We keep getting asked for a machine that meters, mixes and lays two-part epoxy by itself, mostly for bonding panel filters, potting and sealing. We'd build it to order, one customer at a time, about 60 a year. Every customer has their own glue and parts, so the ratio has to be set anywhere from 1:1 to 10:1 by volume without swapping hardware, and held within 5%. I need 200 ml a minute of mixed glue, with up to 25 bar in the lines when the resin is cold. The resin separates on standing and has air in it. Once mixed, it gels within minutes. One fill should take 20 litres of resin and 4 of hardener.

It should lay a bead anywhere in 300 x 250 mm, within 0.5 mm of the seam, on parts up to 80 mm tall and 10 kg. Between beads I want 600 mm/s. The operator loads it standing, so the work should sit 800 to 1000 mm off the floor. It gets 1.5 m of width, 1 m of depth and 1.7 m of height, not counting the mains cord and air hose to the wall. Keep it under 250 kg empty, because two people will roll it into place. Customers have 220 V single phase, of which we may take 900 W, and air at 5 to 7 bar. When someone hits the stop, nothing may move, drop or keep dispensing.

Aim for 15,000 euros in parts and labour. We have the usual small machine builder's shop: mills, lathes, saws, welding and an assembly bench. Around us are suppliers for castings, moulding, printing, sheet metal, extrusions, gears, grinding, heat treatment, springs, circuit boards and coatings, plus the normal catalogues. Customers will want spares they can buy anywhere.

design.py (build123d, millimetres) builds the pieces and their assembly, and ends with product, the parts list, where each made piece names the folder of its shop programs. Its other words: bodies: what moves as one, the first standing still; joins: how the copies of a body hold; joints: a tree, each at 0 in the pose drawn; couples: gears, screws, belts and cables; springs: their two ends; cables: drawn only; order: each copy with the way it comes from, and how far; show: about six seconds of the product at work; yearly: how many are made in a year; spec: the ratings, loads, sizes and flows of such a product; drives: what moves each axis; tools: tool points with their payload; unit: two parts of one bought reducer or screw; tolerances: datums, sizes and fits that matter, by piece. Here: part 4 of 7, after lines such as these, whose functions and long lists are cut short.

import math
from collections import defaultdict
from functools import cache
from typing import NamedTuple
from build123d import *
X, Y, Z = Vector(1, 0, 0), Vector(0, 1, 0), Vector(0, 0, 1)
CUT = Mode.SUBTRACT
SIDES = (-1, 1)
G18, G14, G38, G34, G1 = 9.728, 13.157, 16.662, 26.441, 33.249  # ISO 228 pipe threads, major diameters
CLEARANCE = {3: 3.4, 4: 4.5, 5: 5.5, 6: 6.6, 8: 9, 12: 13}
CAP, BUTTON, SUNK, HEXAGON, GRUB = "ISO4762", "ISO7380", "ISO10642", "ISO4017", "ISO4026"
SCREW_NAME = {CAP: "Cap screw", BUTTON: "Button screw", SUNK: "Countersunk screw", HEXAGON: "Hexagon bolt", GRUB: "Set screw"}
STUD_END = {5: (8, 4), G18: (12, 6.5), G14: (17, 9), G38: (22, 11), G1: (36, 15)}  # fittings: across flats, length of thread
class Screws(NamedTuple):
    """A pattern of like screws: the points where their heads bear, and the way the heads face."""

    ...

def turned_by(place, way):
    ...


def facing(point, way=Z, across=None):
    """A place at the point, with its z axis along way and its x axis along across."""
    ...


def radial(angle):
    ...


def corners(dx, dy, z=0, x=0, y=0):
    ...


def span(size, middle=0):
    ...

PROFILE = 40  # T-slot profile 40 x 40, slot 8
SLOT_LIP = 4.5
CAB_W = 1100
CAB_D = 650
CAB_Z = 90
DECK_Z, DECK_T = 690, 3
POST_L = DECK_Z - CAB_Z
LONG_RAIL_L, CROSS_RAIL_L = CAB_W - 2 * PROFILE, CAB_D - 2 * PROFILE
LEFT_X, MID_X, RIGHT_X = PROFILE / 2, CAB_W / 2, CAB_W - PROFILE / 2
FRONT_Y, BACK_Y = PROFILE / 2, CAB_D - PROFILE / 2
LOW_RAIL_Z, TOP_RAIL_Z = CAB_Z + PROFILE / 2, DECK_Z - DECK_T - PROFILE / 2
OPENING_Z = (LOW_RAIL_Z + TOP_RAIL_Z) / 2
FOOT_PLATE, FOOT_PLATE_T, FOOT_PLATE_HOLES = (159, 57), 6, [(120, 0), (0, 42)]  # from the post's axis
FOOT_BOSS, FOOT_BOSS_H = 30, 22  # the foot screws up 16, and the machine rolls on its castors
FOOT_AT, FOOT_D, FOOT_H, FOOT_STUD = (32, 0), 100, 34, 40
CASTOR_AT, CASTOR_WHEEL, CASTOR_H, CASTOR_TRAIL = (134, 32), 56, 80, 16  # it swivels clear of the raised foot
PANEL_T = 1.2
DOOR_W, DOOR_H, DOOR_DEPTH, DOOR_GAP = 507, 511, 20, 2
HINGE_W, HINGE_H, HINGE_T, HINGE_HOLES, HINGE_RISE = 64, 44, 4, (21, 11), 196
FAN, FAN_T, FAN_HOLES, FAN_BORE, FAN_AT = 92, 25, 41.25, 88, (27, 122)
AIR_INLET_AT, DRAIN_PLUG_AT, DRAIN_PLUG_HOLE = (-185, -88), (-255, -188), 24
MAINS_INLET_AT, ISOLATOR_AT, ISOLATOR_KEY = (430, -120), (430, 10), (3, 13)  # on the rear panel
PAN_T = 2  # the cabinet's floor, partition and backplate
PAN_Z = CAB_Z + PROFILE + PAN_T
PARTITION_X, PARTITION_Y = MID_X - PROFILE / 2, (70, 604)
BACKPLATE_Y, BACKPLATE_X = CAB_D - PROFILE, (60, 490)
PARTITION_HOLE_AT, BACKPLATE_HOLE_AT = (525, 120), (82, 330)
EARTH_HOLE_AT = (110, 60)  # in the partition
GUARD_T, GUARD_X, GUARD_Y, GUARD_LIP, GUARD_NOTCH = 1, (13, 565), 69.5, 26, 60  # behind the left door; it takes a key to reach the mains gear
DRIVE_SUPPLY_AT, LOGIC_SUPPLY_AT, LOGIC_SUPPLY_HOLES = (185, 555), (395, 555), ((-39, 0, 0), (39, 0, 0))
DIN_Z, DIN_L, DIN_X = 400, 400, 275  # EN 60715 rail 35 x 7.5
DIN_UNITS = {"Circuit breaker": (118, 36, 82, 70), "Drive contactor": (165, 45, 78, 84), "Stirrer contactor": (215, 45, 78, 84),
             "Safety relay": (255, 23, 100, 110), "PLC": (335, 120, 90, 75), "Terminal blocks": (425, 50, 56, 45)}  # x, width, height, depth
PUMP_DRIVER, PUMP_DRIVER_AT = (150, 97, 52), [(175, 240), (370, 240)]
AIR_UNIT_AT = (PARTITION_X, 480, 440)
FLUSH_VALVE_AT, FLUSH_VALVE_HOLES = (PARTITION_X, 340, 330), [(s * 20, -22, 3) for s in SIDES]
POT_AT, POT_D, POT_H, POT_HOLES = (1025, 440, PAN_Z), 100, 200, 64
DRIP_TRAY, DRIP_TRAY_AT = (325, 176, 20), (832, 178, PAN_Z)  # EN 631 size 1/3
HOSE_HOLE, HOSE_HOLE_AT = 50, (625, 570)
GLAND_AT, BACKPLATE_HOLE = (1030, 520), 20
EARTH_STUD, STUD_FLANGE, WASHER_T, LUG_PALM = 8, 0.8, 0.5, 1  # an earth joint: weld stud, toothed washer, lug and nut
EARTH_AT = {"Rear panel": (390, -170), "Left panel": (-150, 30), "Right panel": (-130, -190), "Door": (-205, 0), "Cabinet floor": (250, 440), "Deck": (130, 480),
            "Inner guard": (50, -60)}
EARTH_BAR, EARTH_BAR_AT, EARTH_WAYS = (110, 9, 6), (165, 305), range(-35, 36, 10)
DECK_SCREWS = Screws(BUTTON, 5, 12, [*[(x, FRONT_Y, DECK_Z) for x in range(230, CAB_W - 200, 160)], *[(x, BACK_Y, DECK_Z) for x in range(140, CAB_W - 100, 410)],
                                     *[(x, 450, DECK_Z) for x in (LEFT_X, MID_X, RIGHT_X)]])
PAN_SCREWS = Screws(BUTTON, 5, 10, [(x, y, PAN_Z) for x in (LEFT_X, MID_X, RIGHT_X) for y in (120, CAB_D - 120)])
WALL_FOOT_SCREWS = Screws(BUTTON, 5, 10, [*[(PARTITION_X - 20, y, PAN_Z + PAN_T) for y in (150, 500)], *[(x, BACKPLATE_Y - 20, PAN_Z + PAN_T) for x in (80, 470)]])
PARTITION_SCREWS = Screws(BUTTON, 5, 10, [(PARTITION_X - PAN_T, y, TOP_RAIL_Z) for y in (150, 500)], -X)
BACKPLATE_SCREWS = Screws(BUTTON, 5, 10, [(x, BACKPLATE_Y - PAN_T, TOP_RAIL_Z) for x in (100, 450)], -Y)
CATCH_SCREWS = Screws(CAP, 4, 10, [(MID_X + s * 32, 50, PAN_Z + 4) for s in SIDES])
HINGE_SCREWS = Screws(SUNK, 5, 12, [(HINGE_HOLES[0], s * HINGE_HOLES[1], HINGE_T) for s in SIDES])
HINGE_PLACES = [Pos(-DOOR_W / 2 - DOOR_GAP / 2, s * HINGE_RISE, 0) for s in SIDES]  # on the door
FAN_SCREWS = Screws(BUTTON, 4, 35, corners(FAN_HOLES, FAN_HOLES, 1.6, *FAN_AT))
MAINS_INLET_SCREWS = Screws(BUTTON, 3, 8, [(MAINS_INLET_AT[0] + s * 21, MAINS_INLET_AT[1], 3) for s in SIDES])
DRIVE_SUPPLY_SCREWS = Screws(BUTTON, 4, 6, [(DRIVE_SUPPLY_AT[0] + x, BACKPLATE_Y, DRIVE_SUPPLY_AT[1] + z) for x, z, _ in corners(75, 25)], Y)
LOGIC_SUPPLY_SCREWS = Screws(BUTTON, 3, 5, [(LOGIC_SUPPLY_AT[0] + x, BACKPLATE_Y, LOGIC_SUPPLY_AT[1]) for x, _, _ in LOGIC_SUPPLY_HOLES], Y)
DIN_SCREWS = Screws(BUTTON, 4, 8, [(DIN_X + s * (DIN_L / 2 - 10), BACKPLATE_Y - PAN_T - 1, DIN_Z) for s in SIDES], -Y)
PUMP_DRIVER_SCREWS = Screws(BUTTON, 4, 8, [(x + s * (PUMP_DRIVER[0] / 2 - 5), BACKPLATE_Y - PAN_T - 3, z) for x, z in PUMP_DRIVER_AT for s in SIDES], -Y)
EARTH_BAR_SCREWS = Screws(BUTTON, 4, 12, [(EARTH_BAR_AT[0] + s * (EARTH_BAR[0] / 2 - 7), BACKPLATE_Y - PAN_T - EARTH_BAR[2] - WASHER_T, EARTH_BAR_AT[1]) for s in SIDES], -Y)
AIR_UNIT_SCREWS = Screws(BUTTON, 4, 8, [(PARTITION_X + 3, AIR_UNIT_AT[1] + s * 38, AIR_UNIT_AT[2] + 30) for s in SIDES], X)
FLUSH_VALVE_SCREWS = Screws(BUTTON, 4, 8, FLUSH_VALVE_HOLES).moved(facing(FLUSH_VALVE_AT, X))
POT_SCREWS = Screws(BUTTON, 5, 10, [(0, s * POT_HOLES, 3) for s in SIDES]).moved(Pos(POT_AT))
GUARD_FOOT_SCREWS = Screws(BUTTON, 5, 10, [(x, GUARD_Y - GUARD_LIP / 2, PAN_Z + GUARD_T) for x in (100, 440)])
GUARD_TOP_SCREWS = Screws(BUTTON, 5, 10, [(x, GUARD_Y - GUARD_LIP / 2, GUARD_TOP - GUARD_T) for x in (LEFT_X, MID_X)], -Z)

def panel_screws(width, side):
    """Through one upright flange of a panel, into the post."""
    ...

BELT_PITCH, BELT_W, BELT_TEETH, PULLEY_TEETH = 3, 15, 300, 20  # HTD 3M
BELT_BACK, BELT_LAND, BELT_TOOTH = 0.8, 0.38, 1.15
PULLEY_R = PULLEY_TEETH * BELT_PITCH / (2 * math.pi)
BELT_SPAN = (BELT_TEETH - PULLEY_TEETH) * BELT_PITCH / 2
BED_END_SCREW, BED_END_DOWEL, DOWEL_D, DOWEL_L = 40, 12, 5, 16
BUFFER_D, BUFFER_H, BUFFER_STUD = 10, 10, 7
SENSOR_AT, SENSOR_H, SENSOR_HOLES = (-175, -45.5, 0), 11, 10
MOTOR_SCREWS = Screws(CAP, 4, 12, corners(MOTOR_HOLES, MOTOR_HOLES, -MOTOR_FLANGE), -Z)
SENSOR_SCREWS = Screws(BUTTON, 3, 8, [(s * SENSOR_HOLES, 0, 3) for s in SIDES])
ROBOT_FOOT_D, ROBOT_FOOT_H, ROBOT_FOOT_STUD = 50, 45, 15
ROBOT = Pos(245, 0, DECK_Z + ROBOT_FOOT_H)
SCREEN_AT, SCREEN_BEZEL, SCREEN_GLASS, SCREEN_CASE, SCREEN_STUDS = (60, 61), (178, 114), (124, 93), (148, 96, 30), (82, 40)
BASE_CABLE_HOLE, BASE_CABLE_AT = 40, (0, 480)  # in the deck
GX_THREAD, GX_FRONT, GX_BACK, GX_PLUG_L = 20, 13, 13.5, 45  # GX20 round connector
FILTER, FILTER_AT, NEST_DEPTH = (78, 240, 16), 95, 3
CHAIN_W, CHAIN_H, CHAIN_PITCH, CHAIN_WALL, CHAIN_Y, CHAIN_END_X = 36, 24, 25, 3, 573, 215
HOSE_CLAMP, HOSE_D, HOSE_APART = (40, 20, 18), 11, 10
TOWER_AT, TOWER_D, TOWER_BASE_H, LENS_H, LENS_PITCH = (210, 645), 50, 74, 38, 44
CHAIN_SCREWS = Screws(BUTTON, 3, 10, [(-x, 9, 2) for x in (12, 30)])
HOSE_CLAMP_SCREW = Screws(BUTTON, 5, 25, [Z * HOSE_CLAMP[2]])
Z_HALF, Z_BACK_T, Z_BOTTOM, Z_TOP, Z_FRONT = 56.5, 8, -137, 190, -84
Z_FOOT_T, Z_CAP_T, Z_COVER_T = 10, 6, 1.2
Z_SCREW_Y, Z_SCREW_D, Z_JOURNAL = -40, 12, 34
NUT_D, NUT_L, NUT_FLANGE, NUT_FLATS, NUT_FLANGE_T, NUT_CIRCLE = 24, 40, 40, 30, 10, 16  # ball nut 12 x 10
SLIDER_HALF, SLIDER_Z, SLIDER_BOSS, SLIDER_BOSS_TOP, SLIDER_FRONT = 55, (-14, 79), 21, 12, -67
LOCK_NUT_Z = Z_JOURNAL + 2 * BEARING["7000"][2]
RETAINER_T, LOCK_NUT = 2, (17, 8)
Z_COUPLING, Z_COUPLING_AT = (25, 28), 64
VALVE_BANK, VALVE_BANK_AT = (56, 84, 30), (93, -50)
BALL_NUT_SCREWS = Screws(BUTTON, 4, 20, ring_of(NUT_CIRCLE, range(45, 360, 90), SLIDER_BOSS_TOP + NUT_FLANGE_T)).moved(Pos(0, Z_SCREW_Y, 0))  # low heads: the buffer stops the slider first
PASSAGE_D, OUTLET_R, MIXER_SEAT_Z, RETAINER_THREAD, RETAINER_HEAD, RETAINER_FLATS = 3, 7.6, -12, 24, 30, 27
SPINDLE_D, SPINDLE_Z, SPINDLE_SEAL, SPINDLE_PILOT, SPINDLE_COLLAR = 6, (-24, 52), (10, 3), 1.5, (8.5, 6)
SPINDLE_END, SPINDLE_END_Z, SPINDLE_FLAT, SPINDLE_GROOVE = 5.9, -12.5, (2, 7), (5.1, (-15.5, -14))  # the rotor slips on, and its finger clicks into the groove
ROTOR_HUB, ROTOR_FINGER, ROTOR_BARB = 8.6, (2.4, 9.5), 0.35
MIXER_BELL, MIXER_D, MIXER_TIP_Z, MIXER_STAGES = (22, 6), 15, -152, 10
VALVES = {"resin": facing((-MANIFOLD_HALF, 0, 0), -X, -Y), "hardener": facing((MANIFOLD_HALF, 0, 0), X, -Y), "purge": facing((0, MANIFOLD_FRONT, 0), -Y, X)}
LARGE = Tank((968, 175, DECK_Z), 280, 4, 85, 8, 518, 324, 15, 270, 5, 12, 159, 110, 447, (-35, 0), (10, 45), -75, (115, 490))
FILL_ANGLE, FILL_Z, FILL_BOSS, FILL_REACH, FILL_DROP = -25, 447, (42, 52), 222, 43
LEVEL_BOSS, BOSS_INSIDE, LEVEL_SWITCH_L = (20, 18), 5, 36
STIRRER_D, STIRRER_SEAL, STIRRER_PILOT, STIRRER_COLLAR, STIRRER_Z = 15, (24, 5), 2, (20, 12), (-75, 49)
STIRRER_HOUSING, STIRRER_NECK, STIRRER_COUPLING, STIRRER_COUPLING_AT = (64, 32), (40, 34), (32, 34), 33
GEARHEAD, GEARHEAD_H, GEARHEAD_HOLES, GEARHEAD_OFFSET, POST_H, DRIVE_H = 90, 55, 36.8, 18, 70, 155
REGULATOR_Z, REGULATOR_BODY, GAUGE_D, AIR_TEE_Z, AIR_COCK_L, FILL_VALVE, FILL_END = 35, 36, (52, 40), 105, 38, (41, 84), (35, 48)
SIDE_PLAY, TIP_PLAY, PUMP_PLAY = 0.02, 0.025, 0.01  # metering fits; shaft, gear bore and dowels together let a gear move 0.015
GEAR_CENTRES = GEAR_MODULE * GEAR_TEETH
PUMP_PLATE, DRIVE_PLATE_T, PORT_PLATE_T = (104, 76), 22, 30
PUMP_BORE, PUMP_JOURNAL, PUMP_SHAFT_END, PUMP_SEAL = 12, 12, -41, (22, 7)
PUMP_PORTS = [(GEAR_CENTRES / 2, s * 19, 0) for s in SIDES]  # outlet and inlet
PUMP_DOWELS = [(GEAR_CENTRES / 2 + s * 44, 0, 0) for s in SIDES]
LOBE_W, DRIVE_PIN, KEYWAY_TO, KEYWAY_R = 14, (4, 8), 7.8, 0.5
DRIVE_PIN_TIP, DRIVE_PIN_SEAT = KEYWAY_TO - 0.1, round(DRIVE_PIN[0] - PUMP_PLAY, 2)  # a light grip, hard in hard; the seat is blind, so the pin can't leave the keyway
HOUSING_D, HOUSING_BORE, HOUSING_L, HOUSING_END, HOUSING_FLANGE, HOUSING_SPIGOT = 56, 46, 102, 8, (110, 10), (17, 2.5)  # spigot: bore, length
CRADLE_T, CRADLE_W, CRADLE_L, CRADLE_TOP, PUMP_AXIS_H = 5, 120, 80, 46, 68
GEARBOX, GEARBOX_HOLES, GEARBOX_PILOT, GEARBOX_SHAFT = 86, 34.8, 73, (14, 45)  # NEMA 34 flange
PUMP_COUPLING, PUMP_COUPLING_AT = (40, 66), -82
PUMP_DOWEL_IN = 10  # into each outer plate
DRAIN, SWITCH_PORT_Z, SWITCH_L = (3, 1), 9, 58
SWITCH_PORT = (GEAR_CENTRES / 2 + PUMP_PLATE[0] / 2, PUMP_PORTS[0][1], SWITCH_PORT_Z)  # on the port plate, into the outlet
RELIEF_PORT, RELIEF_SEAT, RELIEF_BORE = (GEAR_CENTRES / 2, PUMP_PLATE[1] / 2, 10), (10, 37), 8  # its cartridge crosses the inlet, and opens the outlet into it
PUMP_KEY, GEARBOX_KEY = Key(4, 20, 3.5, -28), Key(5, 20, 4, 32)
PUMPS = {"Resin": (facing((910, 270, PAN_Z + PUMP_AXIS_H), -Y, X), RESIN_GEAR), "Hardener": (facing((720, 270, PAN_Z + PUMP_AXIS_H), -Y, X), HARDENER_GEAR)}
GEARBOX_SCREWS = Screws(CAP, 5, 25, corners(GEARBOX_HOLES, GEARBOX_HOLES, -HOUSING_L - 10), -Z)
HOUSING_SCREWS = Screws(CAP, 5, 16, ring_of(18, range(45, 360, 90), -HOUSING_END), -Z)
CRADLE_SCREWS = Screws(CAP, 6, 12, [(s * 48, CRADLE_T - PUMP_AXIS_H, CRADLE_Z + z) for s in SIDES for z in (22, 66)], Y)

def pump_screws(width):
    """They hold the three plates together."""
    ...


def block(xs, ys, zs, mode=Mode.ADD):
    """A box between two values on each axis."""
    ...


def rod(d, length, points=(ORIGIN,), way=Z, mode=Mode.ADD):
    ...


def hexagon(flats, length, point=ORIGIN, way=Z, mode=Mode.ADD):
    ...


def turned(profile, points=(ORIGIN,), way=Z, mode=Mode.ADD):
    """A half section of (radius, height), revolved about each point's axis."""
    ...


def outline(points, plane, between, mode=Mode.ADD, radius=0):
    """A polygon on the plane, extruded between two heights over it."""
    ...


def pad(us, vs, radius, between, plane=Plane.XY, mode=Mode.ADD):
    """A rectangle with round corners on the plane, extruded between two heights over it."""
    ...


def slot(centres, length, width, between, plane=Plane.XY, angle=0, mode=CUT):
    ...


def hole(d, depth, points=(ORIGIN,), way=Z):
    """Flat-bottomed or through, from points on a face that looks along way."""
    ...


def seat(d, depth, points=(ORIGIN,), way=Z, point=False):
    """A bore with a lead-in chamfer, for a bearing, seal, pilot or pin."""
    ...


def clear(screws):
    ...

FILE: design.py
def on_belt(along, out):
    """The point so far round the belt, clockwise from the top of the idler, and so far outside the pitch line."""
    turn, along = divmod(along, BELT_TEETH * BELT_PITCH / 2)
    swing = max(0, along - BELT_SPAN) / PULLEY_R
    x, y = min(along, BELT_SPAN) - BELT_SPAN / 2 + (PULLEY_R + out) * math.sin(swing), (PULLEY_R + out) * math.cos(swing)
    return (-x, -y) if turn else (x, y)


@cache
def make_belt():
    tooth = [(-1, 0), (-0.5, BELT_TOOTH), (0.5, BELT_TOOTH), (1, 0)]
    with BuildPart() as belt:
        with BuildSketch():
            SlotCenterToCenter(BELT_SPAN, 2 * (PULLEY_R + BELT_BACK))
            Polygon(*[on_belt((k + 0.5) * BELT_PITCH + u, -BELT_LAND - h) for k in range(BELT_TEETH) for u, h in tooth][::-1], align=None, mode=CUT)
        extrude(amount=BELT_W / 2, both=True)
    return belt.part


@cache
def make_home_sensor():
    with BuildPart() as sensor:
        slot([(0, 0)], 2 * SENSOR_HOLES + 7, 7, (0, 3), mode=Mode.ADD)
        block(span(8), span(8), (0, SENSOR_H))
        block(span(8), span(3.5), (4, SENSOR_H), CUT)
        clear(SENSOR_SCREWS)
    return sensor.part


@cache
def make_buffer():
    with BuildPart() as buffer:
        turned([(0, -BUFFER_STUD), (2, -BUFFER_STUD), (2, 0), (BUFFER_D / 2, 0), (BUFFER_D / 2, BUFFER_H - 1), (BUFFER_D / 2 - 1, BUFFER_H), (0, BUFFER_H)])
    return buffer.part


Z_SCREW_FOOT = Z_BOTTOM + Z_FOOT_T


@cache
def make_ball_screw():
    with BuildPart() as screw:
        steps = [(4, Z_SCREW_FOOT - 7), (4, Z_SCREW_FOOT), (Z_SCREW_D / 2, Z_SCREW_FOOT), (Z_SCREW_D / 2, Z_JOURNAL), (5, Z_JOURNAL), (5, LOCK_NUT_Z + 11), (4, LOCK_NUT_Z + 11), (4, Z_COUPLING_AT + 12)]
        turned([(0, steps[0][1]), *steps, (0, steps[-1][1])])
    return screw.part


@cache
def make_ball_nut():
    top = SLIDER_BOSS_TOP + NUT_FLANGE_T
    with BuildPart() as nut:
        rod(NUT_FLANGE, NUT_FLANGE_T, [Z * SLIDER_BOSS_TOP])
        block(span(NUT_FLANGE), span(NUT_FLATS), (SLIDER_BOSS_TOP, top), Mode.INTERSECT)
        rod(NUT_D, NUT_L, [Z * top], -Z)
        hole(Z_SCREW_D + 0.1, NUT_L, [Z * top])
        clear(BALL_NUT_SCREWS.moved(Pos(0, -Z_SCREW_Y, 0)))
    return nut.part


@cache
def make_lock_nut():
    with BuildPart() as nut:
        rod(14.5, 1)
        hexagon(LOCK_NUT[0], LOCK_NUT[1] - 1, Z)
        hole(10, LOCK_NUT[1], way=-Z)
    return nut.part


@cache
def make_pump_motor():
    """Closed-loop NEMA 34 stepper with its planetary gearbox; the flange's face lies on z = 0."""
    with BuildPart() as motor:
        pad(span(GEARBOX), span(GEARBOX), 6, (-10, 0))
        rod(GEARBOX_PILOT, 3)
        rod(80, 76, way=-Z)
        pad(span(GEARBOX), span(GEARBOX), 6, (-156, -76))
        for x, y, _ in corners(GEARBOX_HOLES + 5, GEARBOX_HOLES + 5):
            pad(span(22, x), span(22, y), 6, (-156, -76), mode=CUT)
        rod(60, 20, [(0, 0, -156)], -Z)  # encoder
        block(span(24), (GEARBOX / 2, GEARBOX / 2 + 10), (-152, -138))
        hole(GEARBOX_SHAFT[0] + 0.2, 30, [(0, 0, 3)])
        hole(CLEARANCE[5], 10, corners(GEARBOX_HOLES, GEARBOX_HOLES))
    return motor.part


@cache
def make_stirrer_motor():
    """A 90 W gearmotor; its output is offset from the middle of its flange, which lies on z = 0."""
    r = GEARHEAD / 2
    with BuildPart() as motor:
        pad(span(GEARHEAD), span(GEARHEAD), 7, (0, GEARHEAD_H))
        rod(GEARHEAD - 2, DRIVE_H - GEARHEAD_H, [Z * GEARHEAD_H])
        fillet(motor.edges().group_by(Axis.Z)[-1], 8)
        turned([(r - 2, 0), (r, 0), (r, 1), (r - 2, 1)], [Z * (DRIVE_H - 72)], mode=CUT)  # the fan cowl's edge
        cover = [Z * (DRIVE_H - 40)], radial(-60)  # inspection cover
        turned([(0, 30), (26, 30), (26, r - 1.5), (25, r - 0.5), (0, r - 0.5)], *cover)
        turned([(19, r - 3), (21.5, r - 3), (21.5, r), (19, r)], *cover, CUT)
        pad((r - 6, r + 32), span(52), 5, (GEARHEAD_H - 26, GEARHEAD_H + 52))  # terminal box
        block((r + 18, r + 19), span(52), (GEARHEAD_H - 26, GEARHEAD_H + 52), CUT)  # the seam of its lid, and the lid's screws
        block((r + 18, r + 19), span(50), (GEARHEAD_H - 25, GEARHEAD_H + 51))
        rod(7, 2.5, [(r + 32, y, z) for y, z, _ in corners(16, 31, 0, 0, GEARHEAD_H + 13)], X)
        rod(7, 3, [(r + 24, -26, z) for z in (GEARHEAD_H - 18, GEARHEAD_H + 44)], -Y)
        rod(14, 16, [(r + 10, 26, GEARHEAD_H)], Y)  # cable gland
        turned([(0, 0), (20, 0), (20, 62), (14, 70), (0, 70)], [(-r - 10, 6, GEARHEAD_H - 4)])  # capacitor
        rod(STIRRER_NECK[1] - 0.05, 2, [(-GEARHEAD_OFFSET, 0, 0)], -Z)  # boss
        hole(STIRRER_D + 0.2, 32, [(-GEARHEAD_OFFSET, 0, -2)], -Z)
        hole(CLEARANCE[6], GEARHEAD_H, corners(GEARHEAD_HOLES, GEARHEAD_HOLES), -Z)
    return motor.part


# ---------------------------------------------------------------- controls and robot fittings


@cache
def make_robot_foot():
    r = ROBOT_FOOT_D / 2
    with BuildPart() as foot:
        turned([(0, ROBOT_FOOT_STUD), (4, ROBOT_FOOT_STUD), (4, 0), (r - 5, 0), (r - 5, -20), (r - 2, -22), (r, -ROBOT_FOOT_H), (4, -ROBOT_FOOT_H), (4, 16 - ROBOT_FOOT_H), (0, 16 - ROBOT_FOOT_H)])
    return foot.part


@cache
def make_gx_socket():
    """Its flange bears on the panel's back, at z = 0; the pins and their solder cups are left out"""
    r = GX_THREAD / 2
    with BuildPart() as socket:
        turned([(0, -GX_BACK), (6.5, -GX_BACK), (6.5, -8.5), (r, -8.5), (r, -2.5), (12, -2.5), (12, 0), (r, 0), (r, GX_FRONT), (8.5, GX_FRONT), (8.5, 1), (0, 1)])
        block(span(2.2), (8, 9.1), (1, GX_FRONT), CUT)  # for the plug's key
    return socket.part


@cache
def make_gx_nut():
    with BuildPart() as nut:
        hexagon(23, 2)
        hole(GX_THREAD, 2, way=-Z)
    return nut.part


@cache
def make_gx_plug():
    """In its socket's frame; its ring is drawn as one with the body"""
    r, end = GX_THREAD / 2, 1 + GX_PLUG_L
    with BuildPart() as plug:
        turned([(0, 1), (8.35, 1), (8.35, GX_FRONT), (r, GX_FRONT), (r, 4.5), (11.75, 4.5), (11.75, 17), (10.5, 17), (10.5, 32), (7.5, 37), (7.5, end), (0, end)])
        block(span(1.8), (8, 8.9), (1, GX_FRONT))
    return plug.part


@cache
def make_screen_case():
    with BuildPart() as case:
        pad(span(SCREEN_BEZEL[0]), span(SCREEN_BEZEL[1]), 4, (0, 5))
        chamfer(case.edges().group_by(Axis.Z)[-1], 1.5)
        pad(span(SCREEN_CASE[0]), span(SCREEN_CASE[1]), 3, (-SCREEN_CASE[2], 0))
        block(span(SCREEN_GLASS[0]), span(SCREEN_GLASS[1]), (3, 5), CUT)
        rod(3, 7, corners(*SCREEN_STUDS), -Z)
    return case.part


@cache
def make_screen_glass():
    with BuildPart() as glass:
        block(span(SCREEN_GLASS[0]), span(SCREEN_GLASS[1]), (3, 4))
    return glass.part


@cache
def make_button_body():
    with BuildPart() as body:
        turned([(0, -34), (10, -34), (10, -16), (11, -16), (11, 0), (15, 0), (15, 7), (13.5, 9), (11, 9), (11, 2), (0, 2)])
        for x, y, _ in corners(4, 3):
            block(span(2.8, x), span(0.8, y), (-41, -34))
    return body.part


@cache
def make_button_cap(mushroom=False):
    with BuildPart() as cap:
        turned([(0, 2), (10.9, 2), *([(10.9, 18), (20, 18), (20, 27), (17, 31), (0, 33)] if mushroom else [(10.9, 10), (9.5, 11), (0, 11)])])
    return cap.part


LENS_Z = [TOWER_BASE_H + k * LENS_PITCH for k in range(3)]


@cache
def make_tower_body():
    r, top = TOWER_D / 2, LENS_Z[-1] + LENS_H
    with BuildPart() as tower:
        necks = [p for z in LENS_Z for p in ((r, z), (r - 3, z), (r - 3, z + LENS_H), (r, z + LENS_H))]
        turned([(0, -14), (11, -14), (11, 0), (r, 0), *necks, (r, top + 4), (r - 5, top + 8), (0, top + 9)])
    return tower.part


@cache
def make_valve_bank():
    """Solenoid valves side by side on their manifold, along y."""
    count = len(VALVES)
    length, pitch, high = VALVE_BANK[0], VALVE_BANK[1] / count, VALVE_BANK[2]
    with BuildPart() as bank:
        block(span(length), span(count * pitch), (0, 12))
        for k in range(count):
            y = (k - (count - 1) / 2) * pitch
            pad((-length / 2, length / 2 - 18), span(pitch - 6, y), 2, (12, high))
            rod(18, 18, [(length / 2 - 18, y, 21)], X)  # coil
        hole(4, 8, [(0, s * 25, 0) for s in SIDES], -Z)
    return bank.part


@cache
def make_bank_fittings():
    with BuildPart() as fittings:
        block((-22, 14), (-VALVE_BANK[1] / 2 - 4, -VALVE_BANK[1] / 2), (0, 12))
        rod(11, 14, [(x, -VALVE_BANK[1] / 2 - 4, 6) for x in (-16, -4, 8)], -Y)
    return fittings.part


@cache
def make_air_block():
    with BuildPart() as air:
        pad(span(40), span(92), 3, (0, 18))
        for y in (-14, 14):
            pad(span(52), span(22, y), 2, (18, 42))
        for side in SIDES:
            rod(12, 12, [(0, side * 46, 9)], Y * side)
        hole(CLEARANCE[4], 18, [(0, s * 38, 18) for s in SIDES])
    return air.part


@cache
def make_hose_clamp():
    length, width, high = HOSE_CLAMP
    with BuildPart() as clamp:
        pad(span(length), (0, high), 2, span(width), Plane.XZ)
        hole(HOSE_D, width, [(s * HOSE_APART, width / 2, high / 2) for s in SIDES], Y)
        clear(HOSE_CLAMP_SCREW)
    return clamp.part


@cache
def make_chain(links):
    """A straight run of cable chain toward -x; its first 40 mm are the end bracket."""
    with BuildPart() as chain:
        length = links * CHAIN_PITCH
        block((-length, 0), span(CHAIN_W), (0, CHAIN_H))
        block((-length, 0), span(CHAIN_W - 2 * CHAIN_WALL), (2, CHAIN_H - 2), CUT)
        block((-40, 0), span(CHAIN_W - 2 * CHAIN_WALL), (2, CHAIN_H), CUT)
        for k in range(2, links):
            block(span(12, -k * CHAIN_PITCH), span(CHAIN_W - 2 * CHAIN_WALL), (0, CHAIN_H), CUT)
        for side in SIDES:
            slot([(-k * CHAIN_PITCH, CHAIN_H / 2) for k in range(1, links)], CHAIN_H + 2, 1.5, (side * (CHAIN_W / 2 - 1), side * CHAIN_W / 2), Plane.XZ, 90)
        clear(CHAIN_SCREWS)
    return chain.part


@cache
def make_filter_frame():
    with BuildPart() as frame:
        pad(span(FILTER[0]), span(FILTER[1]), 6, (0, FILTER[2]))
        pad(span(FILTER[0] - 20), span(FILTER[1] - 20), 2, (2, FILTER[2]), mode=CUT)
    return frame.part


@cache
def make_filter_media():
    half = FILTER[1] / 2 - 12
    with BuildPart() as media:
        outline([(half, 2), *[(half - k * half / 18, FILTER[2] - 1 - 5 * (k % 2)) for k in range(37)], (-half, 2)], Plane.YZ, span(FILTER[0] - 20))
    return media.part


# ---------------------------------------------------------------- fluid parts


def stud_end(thread, bore=0):
    """The male end and hexagon of a fitting; its shoulder lies on z = 0."""
    flats, length = STUD_END[thread]
    rod(thread, length, way=-Z)
    hexagon(flats, round(flats / 3))
    if bore:
        hole(bore, length + round(flats / 3), [Z * -length], -Z)


def elbow_height(thread):
    return round(1.05 * STUD_END[thread][0])


@cache
def make_elbow(thread, bore, arm):
    """Its arm points along +x."""
    d, high = STUD_END[thread][0] - 1, elbow_height(thread)
    with BuildPart() as elbow:
        rod(d, high)
        with Locations(Z * high):
            Sphere(d / 2 + 0.3)
        turned([(0, 0), (d / 2 - 0.5, 0), (d / 2 - 0.5, 0.45 * arm), (d / 2 + 1, 0.45 * arm), (d / 2 + 1, arm - 1), (d / 2, arm), (0, arm)], [Z * high], X)
        stud_end(thread, bore)
        hole(bore, high + bore / 2 + 0.3, way=-Z)
        hole(bore - 0.2, arm, [(arm, 0, high)], X)
    return elbow.part


@cache
def make_hose_end(thread, bore, ferrule):
    """A straight end with a crimped ferrule."""
    with BuildPart() as end:
        rod(bore + 5, ferrule[1])
        turned([(0, 14), (ferrule[0] / 2, 14), (ferrule[0] / 2, ferrule[1] - 1), (ferrule[0] / 2 - 1, ferrule[1]), (0, ferrule[1])])
        stud_end(thread, bore)
        hole(bore, ferrule[1], way=-Z)
    return end.part


@cache
def make_pressure_switch():
    with BuildPart() as switch:
        stud_end(G18)
        turned([(0, 4), (11, 4), (12, 5), (12, SWITCH_L - 14), (6, SWITCH_L - 12), (6, SWITCH_L), (0, SWITCH_L)])
    return switch.part


@cache
def make_pump_relief_valve():
    """Its nose seals in the port plate; poppet, spring and seals are left out"""
    nose, end = RELIEF_SEAT[0] / 2 - 0.02, 1 - RELIEF_SEAT[1]
    with BuildPart() as valve:
        stud_end(G14)
        turned([(0, end), (nose - 0.5, end), (nose, end + 0.5), (nose, end + 8), (3, end + 8), (3, 0), (7.5, 0), (7.5, 26), (6, 28), (0, 28)])
    return valve.part


@cache
def make_level_switch():
    with BuildPart() as switch:
        stud_end(G14)
        turned([(0, -15), (4, -11), (4, 0), (7, 0), (7, LEVEL_SWITCH_L - 6), (3.5, LEVEL_SWITCH_L), (0, LEVEL_SWITCH_L)])
    return switch.part


@cache
def make_mixer_tube():
    r, bell, tip = MIXER_D / 2, MIXER_SEAT_Z - MIXER_BELL[1], MIXER_TIP_Z
    with BuildPart() as tube:
        turned([(MIXER_BELL[0] / 2 - 1.5, MIXER_SEAT_Z), (MIXER_BELL[0] / 2, MIXER_SEAT_Z), (MIXER_BELL[0] / 2, bell), (r, bell), (r, tip + 22), (3.5, tip + 14), (2, tip), (1, tip),
                (2.3, tip + 14), (r - 1.3, tip + 23), (r - 1.3, bell + 1), (MIXER_BELL[0] / 2 - 1.5, bell + 2.5)])
    return tube.part


@cache
def make_mixer_rotor():
    hub, end, r = (SPINDLE_Z[0] - 4, SPINDLE_END_Z), MIXER_TIP_Z + 22.5, SPINDLE_D / 2
    (width, length), groove, barb = ROTOR_FINGER, SPINDLE_GROOVE[1], ROTOR_BARB - SPINDLE_END / 2
    with BuildPart() as rotor:
        turned([(0, end), (2, end), (2, hub[0] - 3), (ROTOR_HUB / 2, hub[0]), (ROTOR_HUB / 2, hub[1]), (0, hub[1])])
        step = (hub[0] - 4 - end) / MIXER_STAGES
        with Locations(*[Pos(0, 0, end + (k + 0.5) * step) * Rot(0, 0, 90 * k) for k in range(MIXER_STAGES)]):
            Box(MIXER_D - 3.6, 1.6, step - 1.2)
        seat(SPINDLE_D, hub[1] - SPINDLE_Z[0], [Z * hub[1]])
        block((SPINDLE_FLAT[0] + 0.05, r), span(SPINDLE_D - 1), (SPINDLE_Z[0], SPINDLE_Z[0] + SPINDLE_FLAT[1] - 0.3))
        for side in SIDES:  # the finger and its barb
            block((-ROTOR_HUB, 0), (side * width / 2, side * (width / 2 + 0.5)), (hub[1] - length, hub[1]), CUT)
        outline([(-r - 0.3, groove[0] - 0.2), (barb, groove[0] + 0.5), (barb, groove[1] - 0.7), (-r - 0.3, groove[1] + 0.3)], Plane.XZ, span(width))
    return rotor.part


@cache
def make_swing_bolt(tank):
    with BuildPart() as bolt:
        rod(tank.bolt, tank.bolt_l)
        rod(2.1 * tank.bolt, tank.eye_w, [Y * -tank.eye_w / 2], Y)
        hole(tank.bolt + 0.2, tank.eye_w, [Y * tank.eye_w / 2], Y)
    return bolt.part


@cache
def make_eye_nut(size):
    with BuildPart() as nut:
        with Locations(Pos(0, 0, 2.4 * size) * Rot(90, 0, 0)):
            Torus(1.95 * size, 0.38 * size)
        turned([(0, 0), (1.25 * size, 0), (1.25 * size, 0.3 * size), (0.95 * size, 1.1 * size), (0, 1.1 * size)])
        hole(size, 2 * size, way=-Z)
    return nut.part


REGULATOR_INLET, INLET_WAY = (0, 28, REGULATOR_Z), {-1: -X, 1: Z}
REGULATOR_OUTLET, AIR_COCK_AT = Z * (REGULATOR_Z - REGULATOR_BODY / 2), Vector(REGULATOR_INLET) + Z * 20
REGULATOR_GAUGE, VACUUM_GAUGE = (0, -26, REGULATOR_Z), (0, 12, 42)  # the backs of their cases


def gauge_case(d, back):
    """It looks toward -y."""
    turned([(0, 0), (d / 2 - 2, 0), (d / 2, 2), (d / 2, 24), (d / 2 - 4, 24), (d / 2 - 4, 22), (d / 2 - 3, 22), (d / 2 - 3, 21), (0, 21)], [back], -Y)


@cache
def make_dial(d, back, ticks=10, zero=0):
    """With its ticks, and its hand on the one that reads zero."""
    face, angles = facing(Vector(back) - Y * 21, -Y), [225 - 270 * k / ticks for k in range(ticks + 1)]
    with BuildPart() as dial:
        rod(d - 6, 1, [face.position], -Y)
        with Locations(*[face * Rot(0, 0, angle) * Pos(d / 2 - 6.5, 0, 1) for angle in angles]):
            Box(4, 0.8, 0.8, mode=CUT)
        with Locations(face * Rot(0, 0, angles[zero]) * Pos(d / 10, 0, 1.5)):
            Box(d / 2 - 6, 1.4, 1)
    return dial.part


@cache
def make_regulator(gauge, side):
    """Its outlet lies below; its inlet is the elbow at the back."""
    centre = Z * REGULATOR_Z
    with BuildPart() as regulator:
        pad(span(REGULATOR_BODY), span(REGULATOR_BODY), 6, span(REGULATOR_BODY, REGULATOR_Z))
        turned([(0, 0), (15, 0), (15, 32), (17, 32), (16, 68), (13, 71), (0, 71)], [centre], X * side)  # knob
        rod(12, 26, [centre], -Y)
        rod(13, REGULATOR_INLET[1] + 7.5, [centre], Y)
        rod(15, 20, [REGULATOR_INLET], INLET_WAY[side])
        gauge_case(gauge, REGULATOR_GAUGE)
        hole(G14, 11, [REGULATOR_OUTLET], -Z)
        if side > 0:
            hole(G18, 8, [AIR_COCK_AT])
    return regulator.part


@cache
def make_regulator_union():
    """Its upper end turns on its own, and screws into a regulator that stands still; it is drawn as one piece"""
    with BuildPart() as union:
        stud_end(G14)
        rod(G14, STUD_END[G14][1], [REGULATOR_OUTLET])
        rod(12, REGULATOR_OUTLET.Z)
        hexagon(STUD_END[G14][0], 8, REGULATOR_OUTLET, -Z)
    return union.part


@cache
def make_air_cock():  # shut while the tank is under vacuum
    with BuildPart() as cock:
        stud_end(G18)
        turned([(0, 0), (5.5, 0), (5.5, 7), (8, 9), (8, AIR_COCK_L - 1), (7, AIR_COCK_L), (0, AIR_COCK_L)])
        rod(7, 13, [Z * 17], -X)
        pad(span(7), (8, 32), 3, (-16, -13), Plane.YZ)
    return cock.part


@cache
def make_hose_clip():
    """Its worm lies on the +x side."""
    r = FILL_END[0] / 2
    with BuildPart() as clip:
        rod(2 * r + 1.6, 9)
        rod(9, 16, [(r + 5, -8, 4.5)], Y)
        hexagon(7, 5, (r + 5, -8, 4.5), -Y)
        hole(2 * r, 9, way=-Z)
    return clip.part


@cache
def make_vent_valve():
    with BuildPart() as valve:
        stud_end(G14)
        turned([(0, 0), (7.5, 0), (7.5, 10), (10, 13), (10, 30), (4, 34), (4, 40), (0, 40)])
        rod(13, 22, [Z * 21], Y)
        hole(6, 8, [(0, 22, 21)], Y)
    return valve.part


@cache
def make_vent_lever():
    with BuildPart() as lever:
        outline([(-9, 40), (12, 40), (40, 50), (40, 53), (10, 47), (-9, 47)], Plane.XZ, span(13), radius=1)
    return lever.part


@cache
def make_relief_valve(high):
    with BuildPart() as valve:
        stud_end(G14)
        turned([(0, 0), (7.5, 0), (7.5, high - 22), (5, high - 20), (5, high - 14), (7, high - 14), (7, high - 4), (4, high), (0, high)])
        hole(4, 15, [(0, -7.5, high - 50)], -Y)
    return valve.part


@cache
def make_air_tee():
    with BuildPart() as tee:
        stud_end(G14)
        rod(13.5, AIR_TEE_Z)
        pad((-14, 26), span(20), 4, span(20, AIR_TEE_Z))
        rod(14, 16, [(x, 0, AIR_TEE_Z + 10) for x in (-2, 15)])
    return tee.part


@cache
def make_air_tee_valve():
    with BuildPart() as valve:
        turned([(0, 14), (10, 14), (10, 30), (6, 32), (6, 42), (8, 42), (8, 54), (0, 54)], [Z * AIR_TEE_Z], -X)
    return valve.part


@cache
def make_vacuum_gauge():
    with BuildPart() as gauge:
        stud_end(G14)
        rod(11, 22)
        gauge_case(GAUGE_D[0], VACUUM_GAUGE)
    return gauge.part


@cache
def make_sight_glass_body():
    with BuildPart() as body:
        turned([(12, -12), (G1 / 2, -12), (G1 / 2, 0), (30, 0), (30, 6), (26, 6), (26, 12), (24, 14), (15, 14), (15, 12), (17, 12), (17, 6), (12, 6)])
    return body.part


FILL_OUT = FILL_REACH - (LARGE.r - BOSS_INSIDE + FILL_BOSS[1])


@cache
def make_fill_elbow():
    """It leaves its boss along z and turns toward +x."""
    bend = 24
    with BuildPart() as elbow:
        with BuildLine(Plane.XZ) as path:
            FilletPolyline((0, 0), (0, FILL_OUT), (FILL_DROP, FILL_OUT), radius=bend)
        with BuildSketch():
            Circle(20)
            Circle(13, mode=CUT)
        sweep(path=path.line)
        turned([(13, -16), (G1 / 2, -16), (G1 / 2, 0), (22.5, 0), (22.5, 7), (13, 7)])
        turned([(13, 16), (G1 / 2, 16), (G1 / 2, 0), (22.5, 0), (22.5, -9), (13, -9)], [(FILL_DROP, 0, FILL_OUT)], X)
    return elbow.part


def ball_valve(thread, flats, length):
    """It hangs from z = 0, with a thread in its upper end and its stem toward +x."""
    turned([(0, -4), (0.48 * flats, -4), (0.48 * flats, -0.3 * length), (0.56 * flats, -0.38 * length), (0.56 * flats, -0.62 * length), (0.48 * flats, -0.7 * length), (0.48 * flats, 4 - length), (0, 4 - length)])
    for z in (0, 16 - length):
        hexagon(flats, 16, Z * z, -Z)
    rod(13, 0.56 * flats + 12, [Z * -0.4 * length], X)
    hole(0.75 * thread, length)
    hole(thread, 17)


def lever_plate(flats, length, drop):
    out, z = 0.56 * flats + 12, -0.4 * length
    return [(out, z + 8), (out, z - 14), (out + 14, z - 32), (out + 14, z - drop), (out + 17, z - drop), (out + 17, z - 31), (out + 3, z - 13), (out + 3, z + 8)]


@cache
def make_fill_valve():
    with BuildPart() as valve:
        ball_valve(G1, *FILL_VALVE)
        hole(G1, 17, [Z * -FILL_VALVE[1]], -Z)
        outline(lever_plate(*FILL_VALVE, 36), Plane.XZ, span(16))
        hexagon(12, 6, (0.56 * FILL_VALVE[0] + 15, 0, -0.4 * FILL_VALVE[1]), X)
    return valve.part


@cache
def make_fill_valve_grip():
    x, z = 0.56 * FILL_VALVE[0] + 27.5, -0.4 * FILL_VALVE[1] - 36
    with BuildPart() as grip:
        pad(span(20), (z - 78, z), 5, span(9, x), Plane.YZ)
    return grip.part


@cache
def make_outlet_valve():  # ball valve with Y strainer and hose end
    with BuildPart() as valve:
        rod(30, 70, [Z * -60], -Z)
        rod(26, 52, [Z * -82], Vector(-1, 0, -1).normalized())
        rod(20, 30, [Z * -130], -Z)
        ball_valve(G34, 32, 66)
        outline(lever_plate(32, 66, 90), Plane.XZ, span(14))
        hole(12, 160)
    return valve.part


# ================================================================ putting it together

PLACES, BODIES, JOINS = defaultdict(list), defaultdict(list), []
FASTENERS, EARTHED = {}, {}
NUT_KINDS = {"Nut": "ISO4032", "Thin nut": "ISO4035", "Self-locking nut": "ISO10511"}


def xyz(point, frame=Location()):
    return [round(c, 3) + 0 for c in (frame * Pos(Vector(point))).position]


def heading(way, frame=Location()):
    return [round(c, 5) + 0 for c in turned_by(frame, way)]


def several(one_or_more):
    return one_or_more if isinstance(one_or_more, list) else [one_or_more]


class Build:
    """A group that is put together on its own bench. Places and ways are given in its frame."""

    def __init__(self, name, frame=Location(), body="cabinet", steps=None):
        self.name, self.frame, self.body, self.steps = name, frame, body, [] if steps is None else steps

    def within(self, frame=Location(), body=None):
        """The same bench, seen from another frame."""
        return Build(self.name, self.frame * frame, body or self.body, self.steps)

    def group(self, name, frame=Location(), body=None):
        return Build(name, self.frame * frame, body or self.body)

    def put(self, names, places=Location(), way=Z, travel=60, moving=None, join=None, **how):
        """One step: a piece, or the parts of one unit, at each place. The unit's last part may belong to a moving body."""
        copies = []
        for k, place in enumerate(several(places)):
            for name in several(names):
                PLACES[name].append(self.frame * place)
                copies.append(f"{name}-{len(PLACES[name])}")
                BODIES[moving if moving and name == several(names)[-1] else self.body].append(copies[-1])
            for other in several(join[0]) if join else ():
                JOINS.append([copies[-len(several(names))], other, join[1]])
        self.steps.append({"put": copies, **(how or {"from": heading(way, self.frame), "travel": travel} if self.steps else {})})
        return copies[0]

    def fit(self, group, way=Z, travel=100, **how):
        move = how or {"from": heading(way, self.frame), "travel": travel} if self.steps else {}
        self.steps += [{"group": group.name, "steps": group.steps}, {"put": ["@" + group.name], **move}]

    def fastener(self, name, code, points, way, travel, come=None, **how):
        FASTENERS[name] = code
        return self.put(name, [facing(p, way) for p in points], come or way, travel, **how)

    def screw(self, screws, **how):
        size = f"M{screws.size}x{screws.length}"
        lock = " with thread lock" * (screws.size == 4 and screws.kind in (BUTTON, GRUB) and screws.length <= 10)  # too short to keep their tension
        return self.fastener(f"{SCREW_NAME[screws.kind]} {size}{lock}", f"{screws.kind} {size}", screws.points, screws.way, screws.length + 12, **how)

    def nuts(self, screws, grip, kind="Nut", **how):
        self.fastener(f"{kind} M{screws.size}", f"{NUT_KINDS[kind]} M{screws.size}", screws.under(grip), -screws.way, screws.length - grip + 5, **how)

    def clinch(self, sheet, screws, grip):
        self.fastener(f"Clinch nut M{screws.size}", f"CLINCH M{screws.size}", screws.under(grip), -screws.way, 10, join=(sheet, "press"))

    def pin(self, piece, d, length, points, way):
        """Pressed into the piece; the points are its inner ends."""
        return self.fastener(f"Dowel pin {d}x{length}", f"ISO2338 {d}x{length}", points, way, length + 5, join=(piece, "press"))

    def dowel(self, piece, dowels):
        self.pin(piece, dowels.d, dowels.length, [Vector(p) - dowels.way * (dowels.length - dowels.out) for p in dowels.points], dowels.way)

    def grommet(self, name, wall, point, way=Z):
        self.put(name, facing(point, way), way, 20, join=(wall, "snap"))

    def key(self, name, shaft, key):
        self.put(name, facing((-key.floor, 0, key.z), -X, Z), -X, 10, join=(shaft, "press"))

    def earth(self, sheet, z, way=-Z):
        """On the sheet's inner face, at that height. The stud is welded on before any coat, and masked."""
        point = Vector(*EARTH_AT[sheet.split("-")[0]], z)
        self.put("Earth stud", facing(point, way), way, 20, join=(sheet, "weld"))
        self.put("Toothed washer", facing(point + way * STUD_FLANGE, way), way, 20)
        self.put("Earth lug", facing(point + way * (STUD_FLANGE + WASHER_T), way), way, 20)
        self.nuts(Screws(BUTTON, 4, EARTH_STUD, [point], -way), STUD_FLANGE + WASHER_T + LUG_PALM)
        EARTHED[sheet] = PLACES["Earth lug"][-1]

    def bearing(self, name, shaft, place, way, travel, moving):
        self.put([f"Bearing {name} outer ring", f"Bearing {name} inner ring"], place, way, travel, moving=moving)
        JOINS.append([BODIES[moving][-1], shaft, "press"])  # the seat is k5, and drawn at its nominal size


machine = Build("machine")
THROUGH_THE_DOORWAY = [[0, 0, -60], [0, -CAB_D, 0]]

# ---------------------------------------------------------------- cabinet

POSTS = [(LEFT_X, FRONT_Y), (RIGHT_X, FRONT_Y), (RIGHT_X, BACK_Y), (LEFT_X, BACK_Y)]
FOOT_PLACES = [Pos(x, y, CAB_Z - FOOT_PLATE_T / 2) * Rot(180 * (y == BACK_Y), 180 * (x == RIGHT_X), 0) for x, y in POSTS]


def under_plate(place, at):
    return (place * Pos(*at)).position - Z * FOOT_PLATE_T / 2


FOOT_PLATE_SCREWS = Screws(BUTTON, 5, 16, [under_plate(place, at) for place in FOOT_PLACES for at in FOOT_PLATE_HOLES], -Z)
POST_FOOT_SCREWS = Screws(BUTTON, 8, 20, [under_plate(place, (0, 0)) for place in FOOT_PLACES], -Z)
PANELS = {"Right panel": (facing((CAB_W, CAB_D / 2, OPENING_Z), X, Y), CROSS_RAIL_L), "Left panel": (facing((0, CAB_D / 2, OPENING_Z), -X, -Y), CROSS_RAIL_L),
          "Rear panel": (facing((CAB_W / 2, CAB_D, OPENING_Z), Y, -X), LONG_RAIL_L)}
DOORS = {name: facing((MID_X + side * (DOOR_W + DOOR_GAP) / 2, 0, OPENING_Z), -Y, -X * side) for name, side in (("left door", -1), ("right door", 1))}
POST_HINGE_SCREWS = HINGE_SCREWS.moved(Rot(0, 0, 180))

SLOT_SCREWS = [(DECK_SCREWS, DECK_T), (PAN_SCREWS, PAN_T), (PARTITION_SCREWS, PAN_T), (BACKPLATE_SCREWS, PAN_T), (FOOT_PLATE_SCREWS, FOOT_PLATE_T), (GUARD_TOP_SCREWS, GUARD_T),
               *[(panel_screws(width, side).moved(place), PANEL_T) for place, width in PANELS.values() for side in SIDES],
               *[(POST_HINGE_SCREWS.moved(door * hinge), HINGE_T) for door in DOORS.values() for hinge in HINGE_PLACES]]  # with the thickness that each holds down


def slot_nuts(profile, length):
    """The places of the hammer nuts that lie in a profile's slots, in its own frame."""
    local = [(screws.moved(profile.inverse()), grip) for screws, grip in SLOT_SCREWS]
    return [facing(p, screws.way, Z) for screws, grip in local for p in screws.under(grip + SLOT_LIP) if max(abs(p.X), abs(p.Y)) < PROFILE / 2 and 0 < p.Z < length]


def end_screws(build, length):
    """Their heads slide down the slots of the posts, and are tightened through the key holes."""
    build.screw(Screws(BUTTON, 8, 20, [Z * -SLOT_LIP], -Z))
    build.screw(Screws(BUTTON, 8, 20, [Z * (length + SLOT_LIP)], Z))


def cross_rail(name, x, z):
    rail = Build(name, facing((x, PROFILE, z), Y))
    rail.put("Cross rail")
    rail.put("Hammer nut", slot_nuts(rail.frame, CROSS_RAIL_L), Z, CROSS_RAIL_L)
    end_screws(rail, CROSS_RAIL_L)
    return rail


def fit_frame(level, z):
    frame, long_rails = Build(f"{level} frame"), [facing((PROFILE, y, z), X) for y in (FRONT_Y, BACK_Y)]
    frame.put("Long rail", long_rails)
    for place in long_rails:
        frame.within(place).put("Hammer nut", slot_nuts(place, LONG_RAIL_L), Z, LONG_RAIL_L)
        end_screws(frame.within(place), LONG_RAIL_L)
    frame.fit(cross_rail(f"{level} middle rail", MID_X, z), X, CAB_W / 2)
    for group in (frame, cross_rail(f"{level} left rail", LEFT_X, z), cross_rail(f"{level} right rail", RIGHT_X, z)):
        machine.fit(group, Z, DECK_Z - z + PROFILE)


machine.put("Post", [Pos(*at, CAB_Z) for at in POSTS])
fit_frame("lower", LOW_RAIL_Z)
for k, place in enumerate(FOOT_PLACES, 1):
    bracket = Build(f"foot bracket {k}")
    plate = bracket.put("Foot plate", place)
    bracket.put("Foot boss", Pos(under_plate(place, FOOT_AT) - Z * FOOT_BOSS_H), -Z, join=(plate, "weld"))
    machine.fit(bracket, -Z)
machine.screw(POST_FOOT_SCREWS)
machine.screw(FOOT_PLATE_SCREWS)
for place in FOOT_PLACES:
    machine.put(["Castor fork", "Castor wheel"], facing(under_plate(place, CASTOR_AT), Z, turned_by(place, -Y)), -Z)
    machine.nuts(Screws(HEXAGON, 10, 12, [under_plate(place, CASTOR_AT)], -Z), FOOT_PLATE_T, "Thin nut")
    machine.put(["Levelling foot", "Levelling foot stud"], Pos(under_plate(place, FOOT_AT) - Z * (CAB_Z - FOOT_PLATE_T)), -Z)

pan = Build("cabinet floor")
pan.earth(pan.put("Cabinet floor", Pos(0, 0, PAN_Z)), PAN_Z, Z)
for screws, thickness in ((WALL_FOOT_SCREWS, PAN_T), (GUARD_FOOT_SCREWS, GUARD_T), (CATCH_SCREWS, 4), (POT_SCREWS, 3), *[(CRADLE_SCREWS.moved(place), CRADLE_T) for place, _ in PUMPS.values()]):
    pan.clinch("Cabinet floor-1", screws, thickness + PAN_T)
machine.fit(pan, Z, POST_L)
machine.screw(PAN_SCREWS)
machine.put("Hammer nut", [post * nut for post in PLACES["Post"] for nut in slot_nuts(post, POST_L)], Z, POST_L)


def panel_fitting(build, names, at, t=PANEL_T):
    build.put(names, Pos(*at))
    build.put("Ring nut", facing((*at, -t), -Z), -Z)


for name, (place, width) in PANELS.items():
    panel = Build(name.lower(), place)
    sheet = panel.put(name)
    panel.earth(sheet, -PANEL_T)
    if name == "Right panel":
        panel.put("Fan guard", Pos(*FAN_AT))
        panel.put("Fan", Pos(*FAN_AT, -PANEL_T), -Z)
        panel.screw(FAN_SCREWS)
        panel.nuts(FAN_SCREWS, 1.6 + PANEL_T + FAN_T, "Self-locking nut")
        panel_fitting(panel, "Air inlet", AIR_INLET_AT)
        panel.put("Hole plug", Pos(*DRAIN_PLUG_AT), join=(sheet, "snap"))
    if name == "Rear panel":
        panel.clinch(sheet, MAINS_INLET_SCREWS, 3 + PANEL_T)
        panel.put("Mains inlet", Pos(*MAINS_INLET_AT))
        panel.screw(MAINS_INLET_SCREWS)
        panel_fitting(panel, "Isolator", ISOLATOR_AT)
        panel.put("Mains plug", Pos(*MAINS_INLET_AT), join=("Mains inlet-1", "press"))  # it is plugged in, and held by its contacts
    machine.fit(panel, turned_by(place, Z))
    for side in SIDES:
        machine.screw(panel_screws(width, side).moved(place))


def on_backplate(x, z):
    return facing((x, BACKPLATE_Y - PAN_T, z), -Y, X)


backplate = Build("backplate")
sheet = backplate.put("Backplate", Pos(0, BACKPLATE_Y, PAN_Z))
for screws, thickness in ((DIN_SCREWS, 1), (PUMP_DRIVER_SCREWS, 3), (EARTH_BAR_SCREWS, EARTH_BAR[2] + WASHER_T)):
    backplate.clinch(sheet, screws, thickness + PAN_T)
for name, at, screws in (("Drive supply", DRIVE_SUPPLY_AT, DRIVE_SUPPLY_SCREWS), ("Logic supply", LOGIC_SUPPLY_AT, LOGIC_SUPPLY_SCREWS)):
    backplate.put(name, on_backplate(*at), -Y)
    backplate.screw(screws)
backplate.put("DIN rail", on_backplate(DIN_X, DIN_Z), -Y)
backplate.screw(DIN_SCREWS)
for name, (x, *_) in DIN_UNITS.items():
    backplate.put(name, on_backplate(x, DIN_Z), X, DIN_L + 40, join=("DIN rail-1", "clamp"))
backplate.put("Pump driver", [on_backplate(*at) for at in PUMP_DRIVER_AT], -Y)
backplate.screw(PUMP_DRIVER_SCREWS)
backplate.grommet("Backplate grommet", sheet, on_backplate(*BACKPLATE_HOLE_AT).position, -Y)
backplate.put("Earth bar", on_backplate(*EARTH_BAR_AT), -Y)
backplate.put("Toothed washer", [facing(p, -Y) for p in EARTH_BAR_SCREWS.under(WASHER_T)], -Y)
backplate.screw(EARTH_BAR_SCREWS)
machine.fit(backplate, Z, POST_L)

EARTH_WAY = Vector(PARTITION_X, EARTH_HOLE_AT[0], PAN_Z + EARTH_HOLE_AT[1])
partition = Build("partition")
partition.clinch(partition.put("Partition", Pos(PARTITION_X, 0, PAN_Z)), AIR_UNIT_SCREWS, 3 + PAN_T)
partition.put("Air unit", facing(AIR_UNIT_AT, X), X)
partition.screw(AIR_UNIT_SCREWS)
partition.clinch("Partition-1", FLUSH_VALVE_SCREWS, 3 + PAN_T)
partition.put("Flush valve", facing(FLUSH_VALVE_AT, X), X)
partition.screw(FLUSH_VALVE_SCREWS)
partition.grommet("Earth grommet", "Partition-1", EARTH_WAY, X)
partition.grommet("Partition grommet", "Partition-1", (PARTITION_X, PARTITION_HOLE_AT[0], PAN_Z + PARTITION_HOLE_AT[1]), X)
machine.fit(partition, Z, POST_L)
machine.screw(WALL_FOOT_SCREWS)
machine.put("Solvent pot", Pos(POT_AT), Z, POST_L)
machine.screw(POT_SCREWS)
machine.put("Drip tray", Pos(DRIP_TRAY_AT), Z, POST_L, join=("Cabinet floor-1", "rests"))

# ---------------------------------------------------------------- gear pumps

for name, (place, width) in PUMPS.items():
    drive, idler, lid_z = f"{name.lower()} pump", f"{name.lower()} idler gear", DRIVE_PLATE_T + width
    pump = Build(f"{name.lower()} pump head", place)
    plate = pump.put("Pump drive plate")
    pump.put("Pump seal", facing(Z * (PUMP_SEAL[1] + HOUSING_SPIGOT[1]), -Z), -Z, join=(plate, "press"))
    pump.pin(plate, DOWEL_D, width + 2 * PUMP_DOWEL_IN, [(x, y, DRIVE_PLATE_T - PUMP_DOWEL_IN) for x, y, _ in PUMP_DOWELS], Z)
    pump.put(f"{name} pump axle", Pos(GEAR_CENTRES, 0, 0), Z, 70, join=(plate, "press"))
    pump.put(f"{name} gear plate", Pos(0, 0, DRIVE_PLATE_T))
    rotor = pump.group(f"{name.lower()} drive shaft", body=drive)
    shaft = rotor.put(f"{name} pump shaft")
    rotor.put("Dowel pin 4x8", facing((DRIVE_PIN_TIP - DRIVE_PIN[1], 0, DRIVE_PLATE_T + width / 2), X), X, DRIVE_PIN[1] + 5, join=(shaft, "press"))
    rotor.put(f"{name} gear", Pos(0, 0, DRIVE_PLATE_T + SIDE_PLAY / 2))
    pump.fit(rotor, Z, 140)
    pump.within(body=idler).put(f"{name} gear", Pos(GEAR_CENTRES, 0, DRIVE_PLATE_T + SIDE_PLAY / 2))
    pump.put("Pump port plate", Pos(0, 0, lid_z))
    pump.screw(pump_screws(width))
    pump.put("Pump hose end", [Pos(x, y, lid_z + PORT_PLATE_T) for x, y, _ in PUMP_PORTS])
    pump.put("Pressure switch", Pos(0, 0, lid_z) * facing(SWITCH_PORT, X), X, 20)
    pump.put("Pump relief valve", Pos(0, 0, lid_z) * facing(RELIEF_PORT, Y), Y, 45)
    pump.within(body=drive).key("Pump key", shaft, PUMP_KEY)
    unit = Build(f"{name.lower()} pump unit", place)
    unit.put("Pump cradle")
    unit.put("Pump housing", way=-Z, travel=HOUSING_L)
    unit.fit(pump, Z)
    unit.screw(HOUSING_SCREWS, path=[xyz(turned_by(place, -Z) * (HOUSING_L + 10))])
    coupling = unit.within(body=drive).put("Pump coupling", Pos(0, 0, PUMP_COUPLING_AT), -Z, HOUSING_L)
    unit.put(["Pump motor", "Pump motor shaft"], Pos(0, 0, -HOUSING_L), -Z, moving=drive)
    JOINS += [[coupling, BODIES[drive][-1], "clamp"], [coupling, shaft, "clamp"]]
    unit.screw(GEARBOX_SCREWS)
    machine.fit(unit, Z, POST_L)
    machine.screw(CRADLE_SCREWS.moved(place))

fit_frame("upper", TOP_RAIL_Z)
machine.screw(PARTITION_SCREWS)
machine.screw(BACKPLATE_SCREWS)
deck = Build("deck", Pos(0, 0, DECK_Z))
sheet = deck.put("Deck")
deck.earth(sheet, -DECK_T)
deck.grommet("Deck grommet", sheet, (ROBOT.position.X + BASE_CABLE_AT[0], BASE_CABLE_AT[1], 0))
deck.grommet("Hose grommet", sheet, (*HOSE_HOLE_AT, 0))
panel_fitting(deck, "Cable gland", GLAND_AT, DECK_T)
machine.fit(deck)
machine.screw(DECK_SCREWS)

# ---------------------------------------------------------------- robot


def fit_sensor(build, place):
    build.put("Home sensor", place, turned_by(place, Z), 30)
    build.screw(SENSOR_SCREWS.moved(place))


def fit_motor(build, name, place, body):
    build.put([name, f"{name} shaft"], place, -turned_by(place, Z), moving=body)
    build.screw(MOTOR_SCREWS.moved(place))
    return BODIES[body][-1]
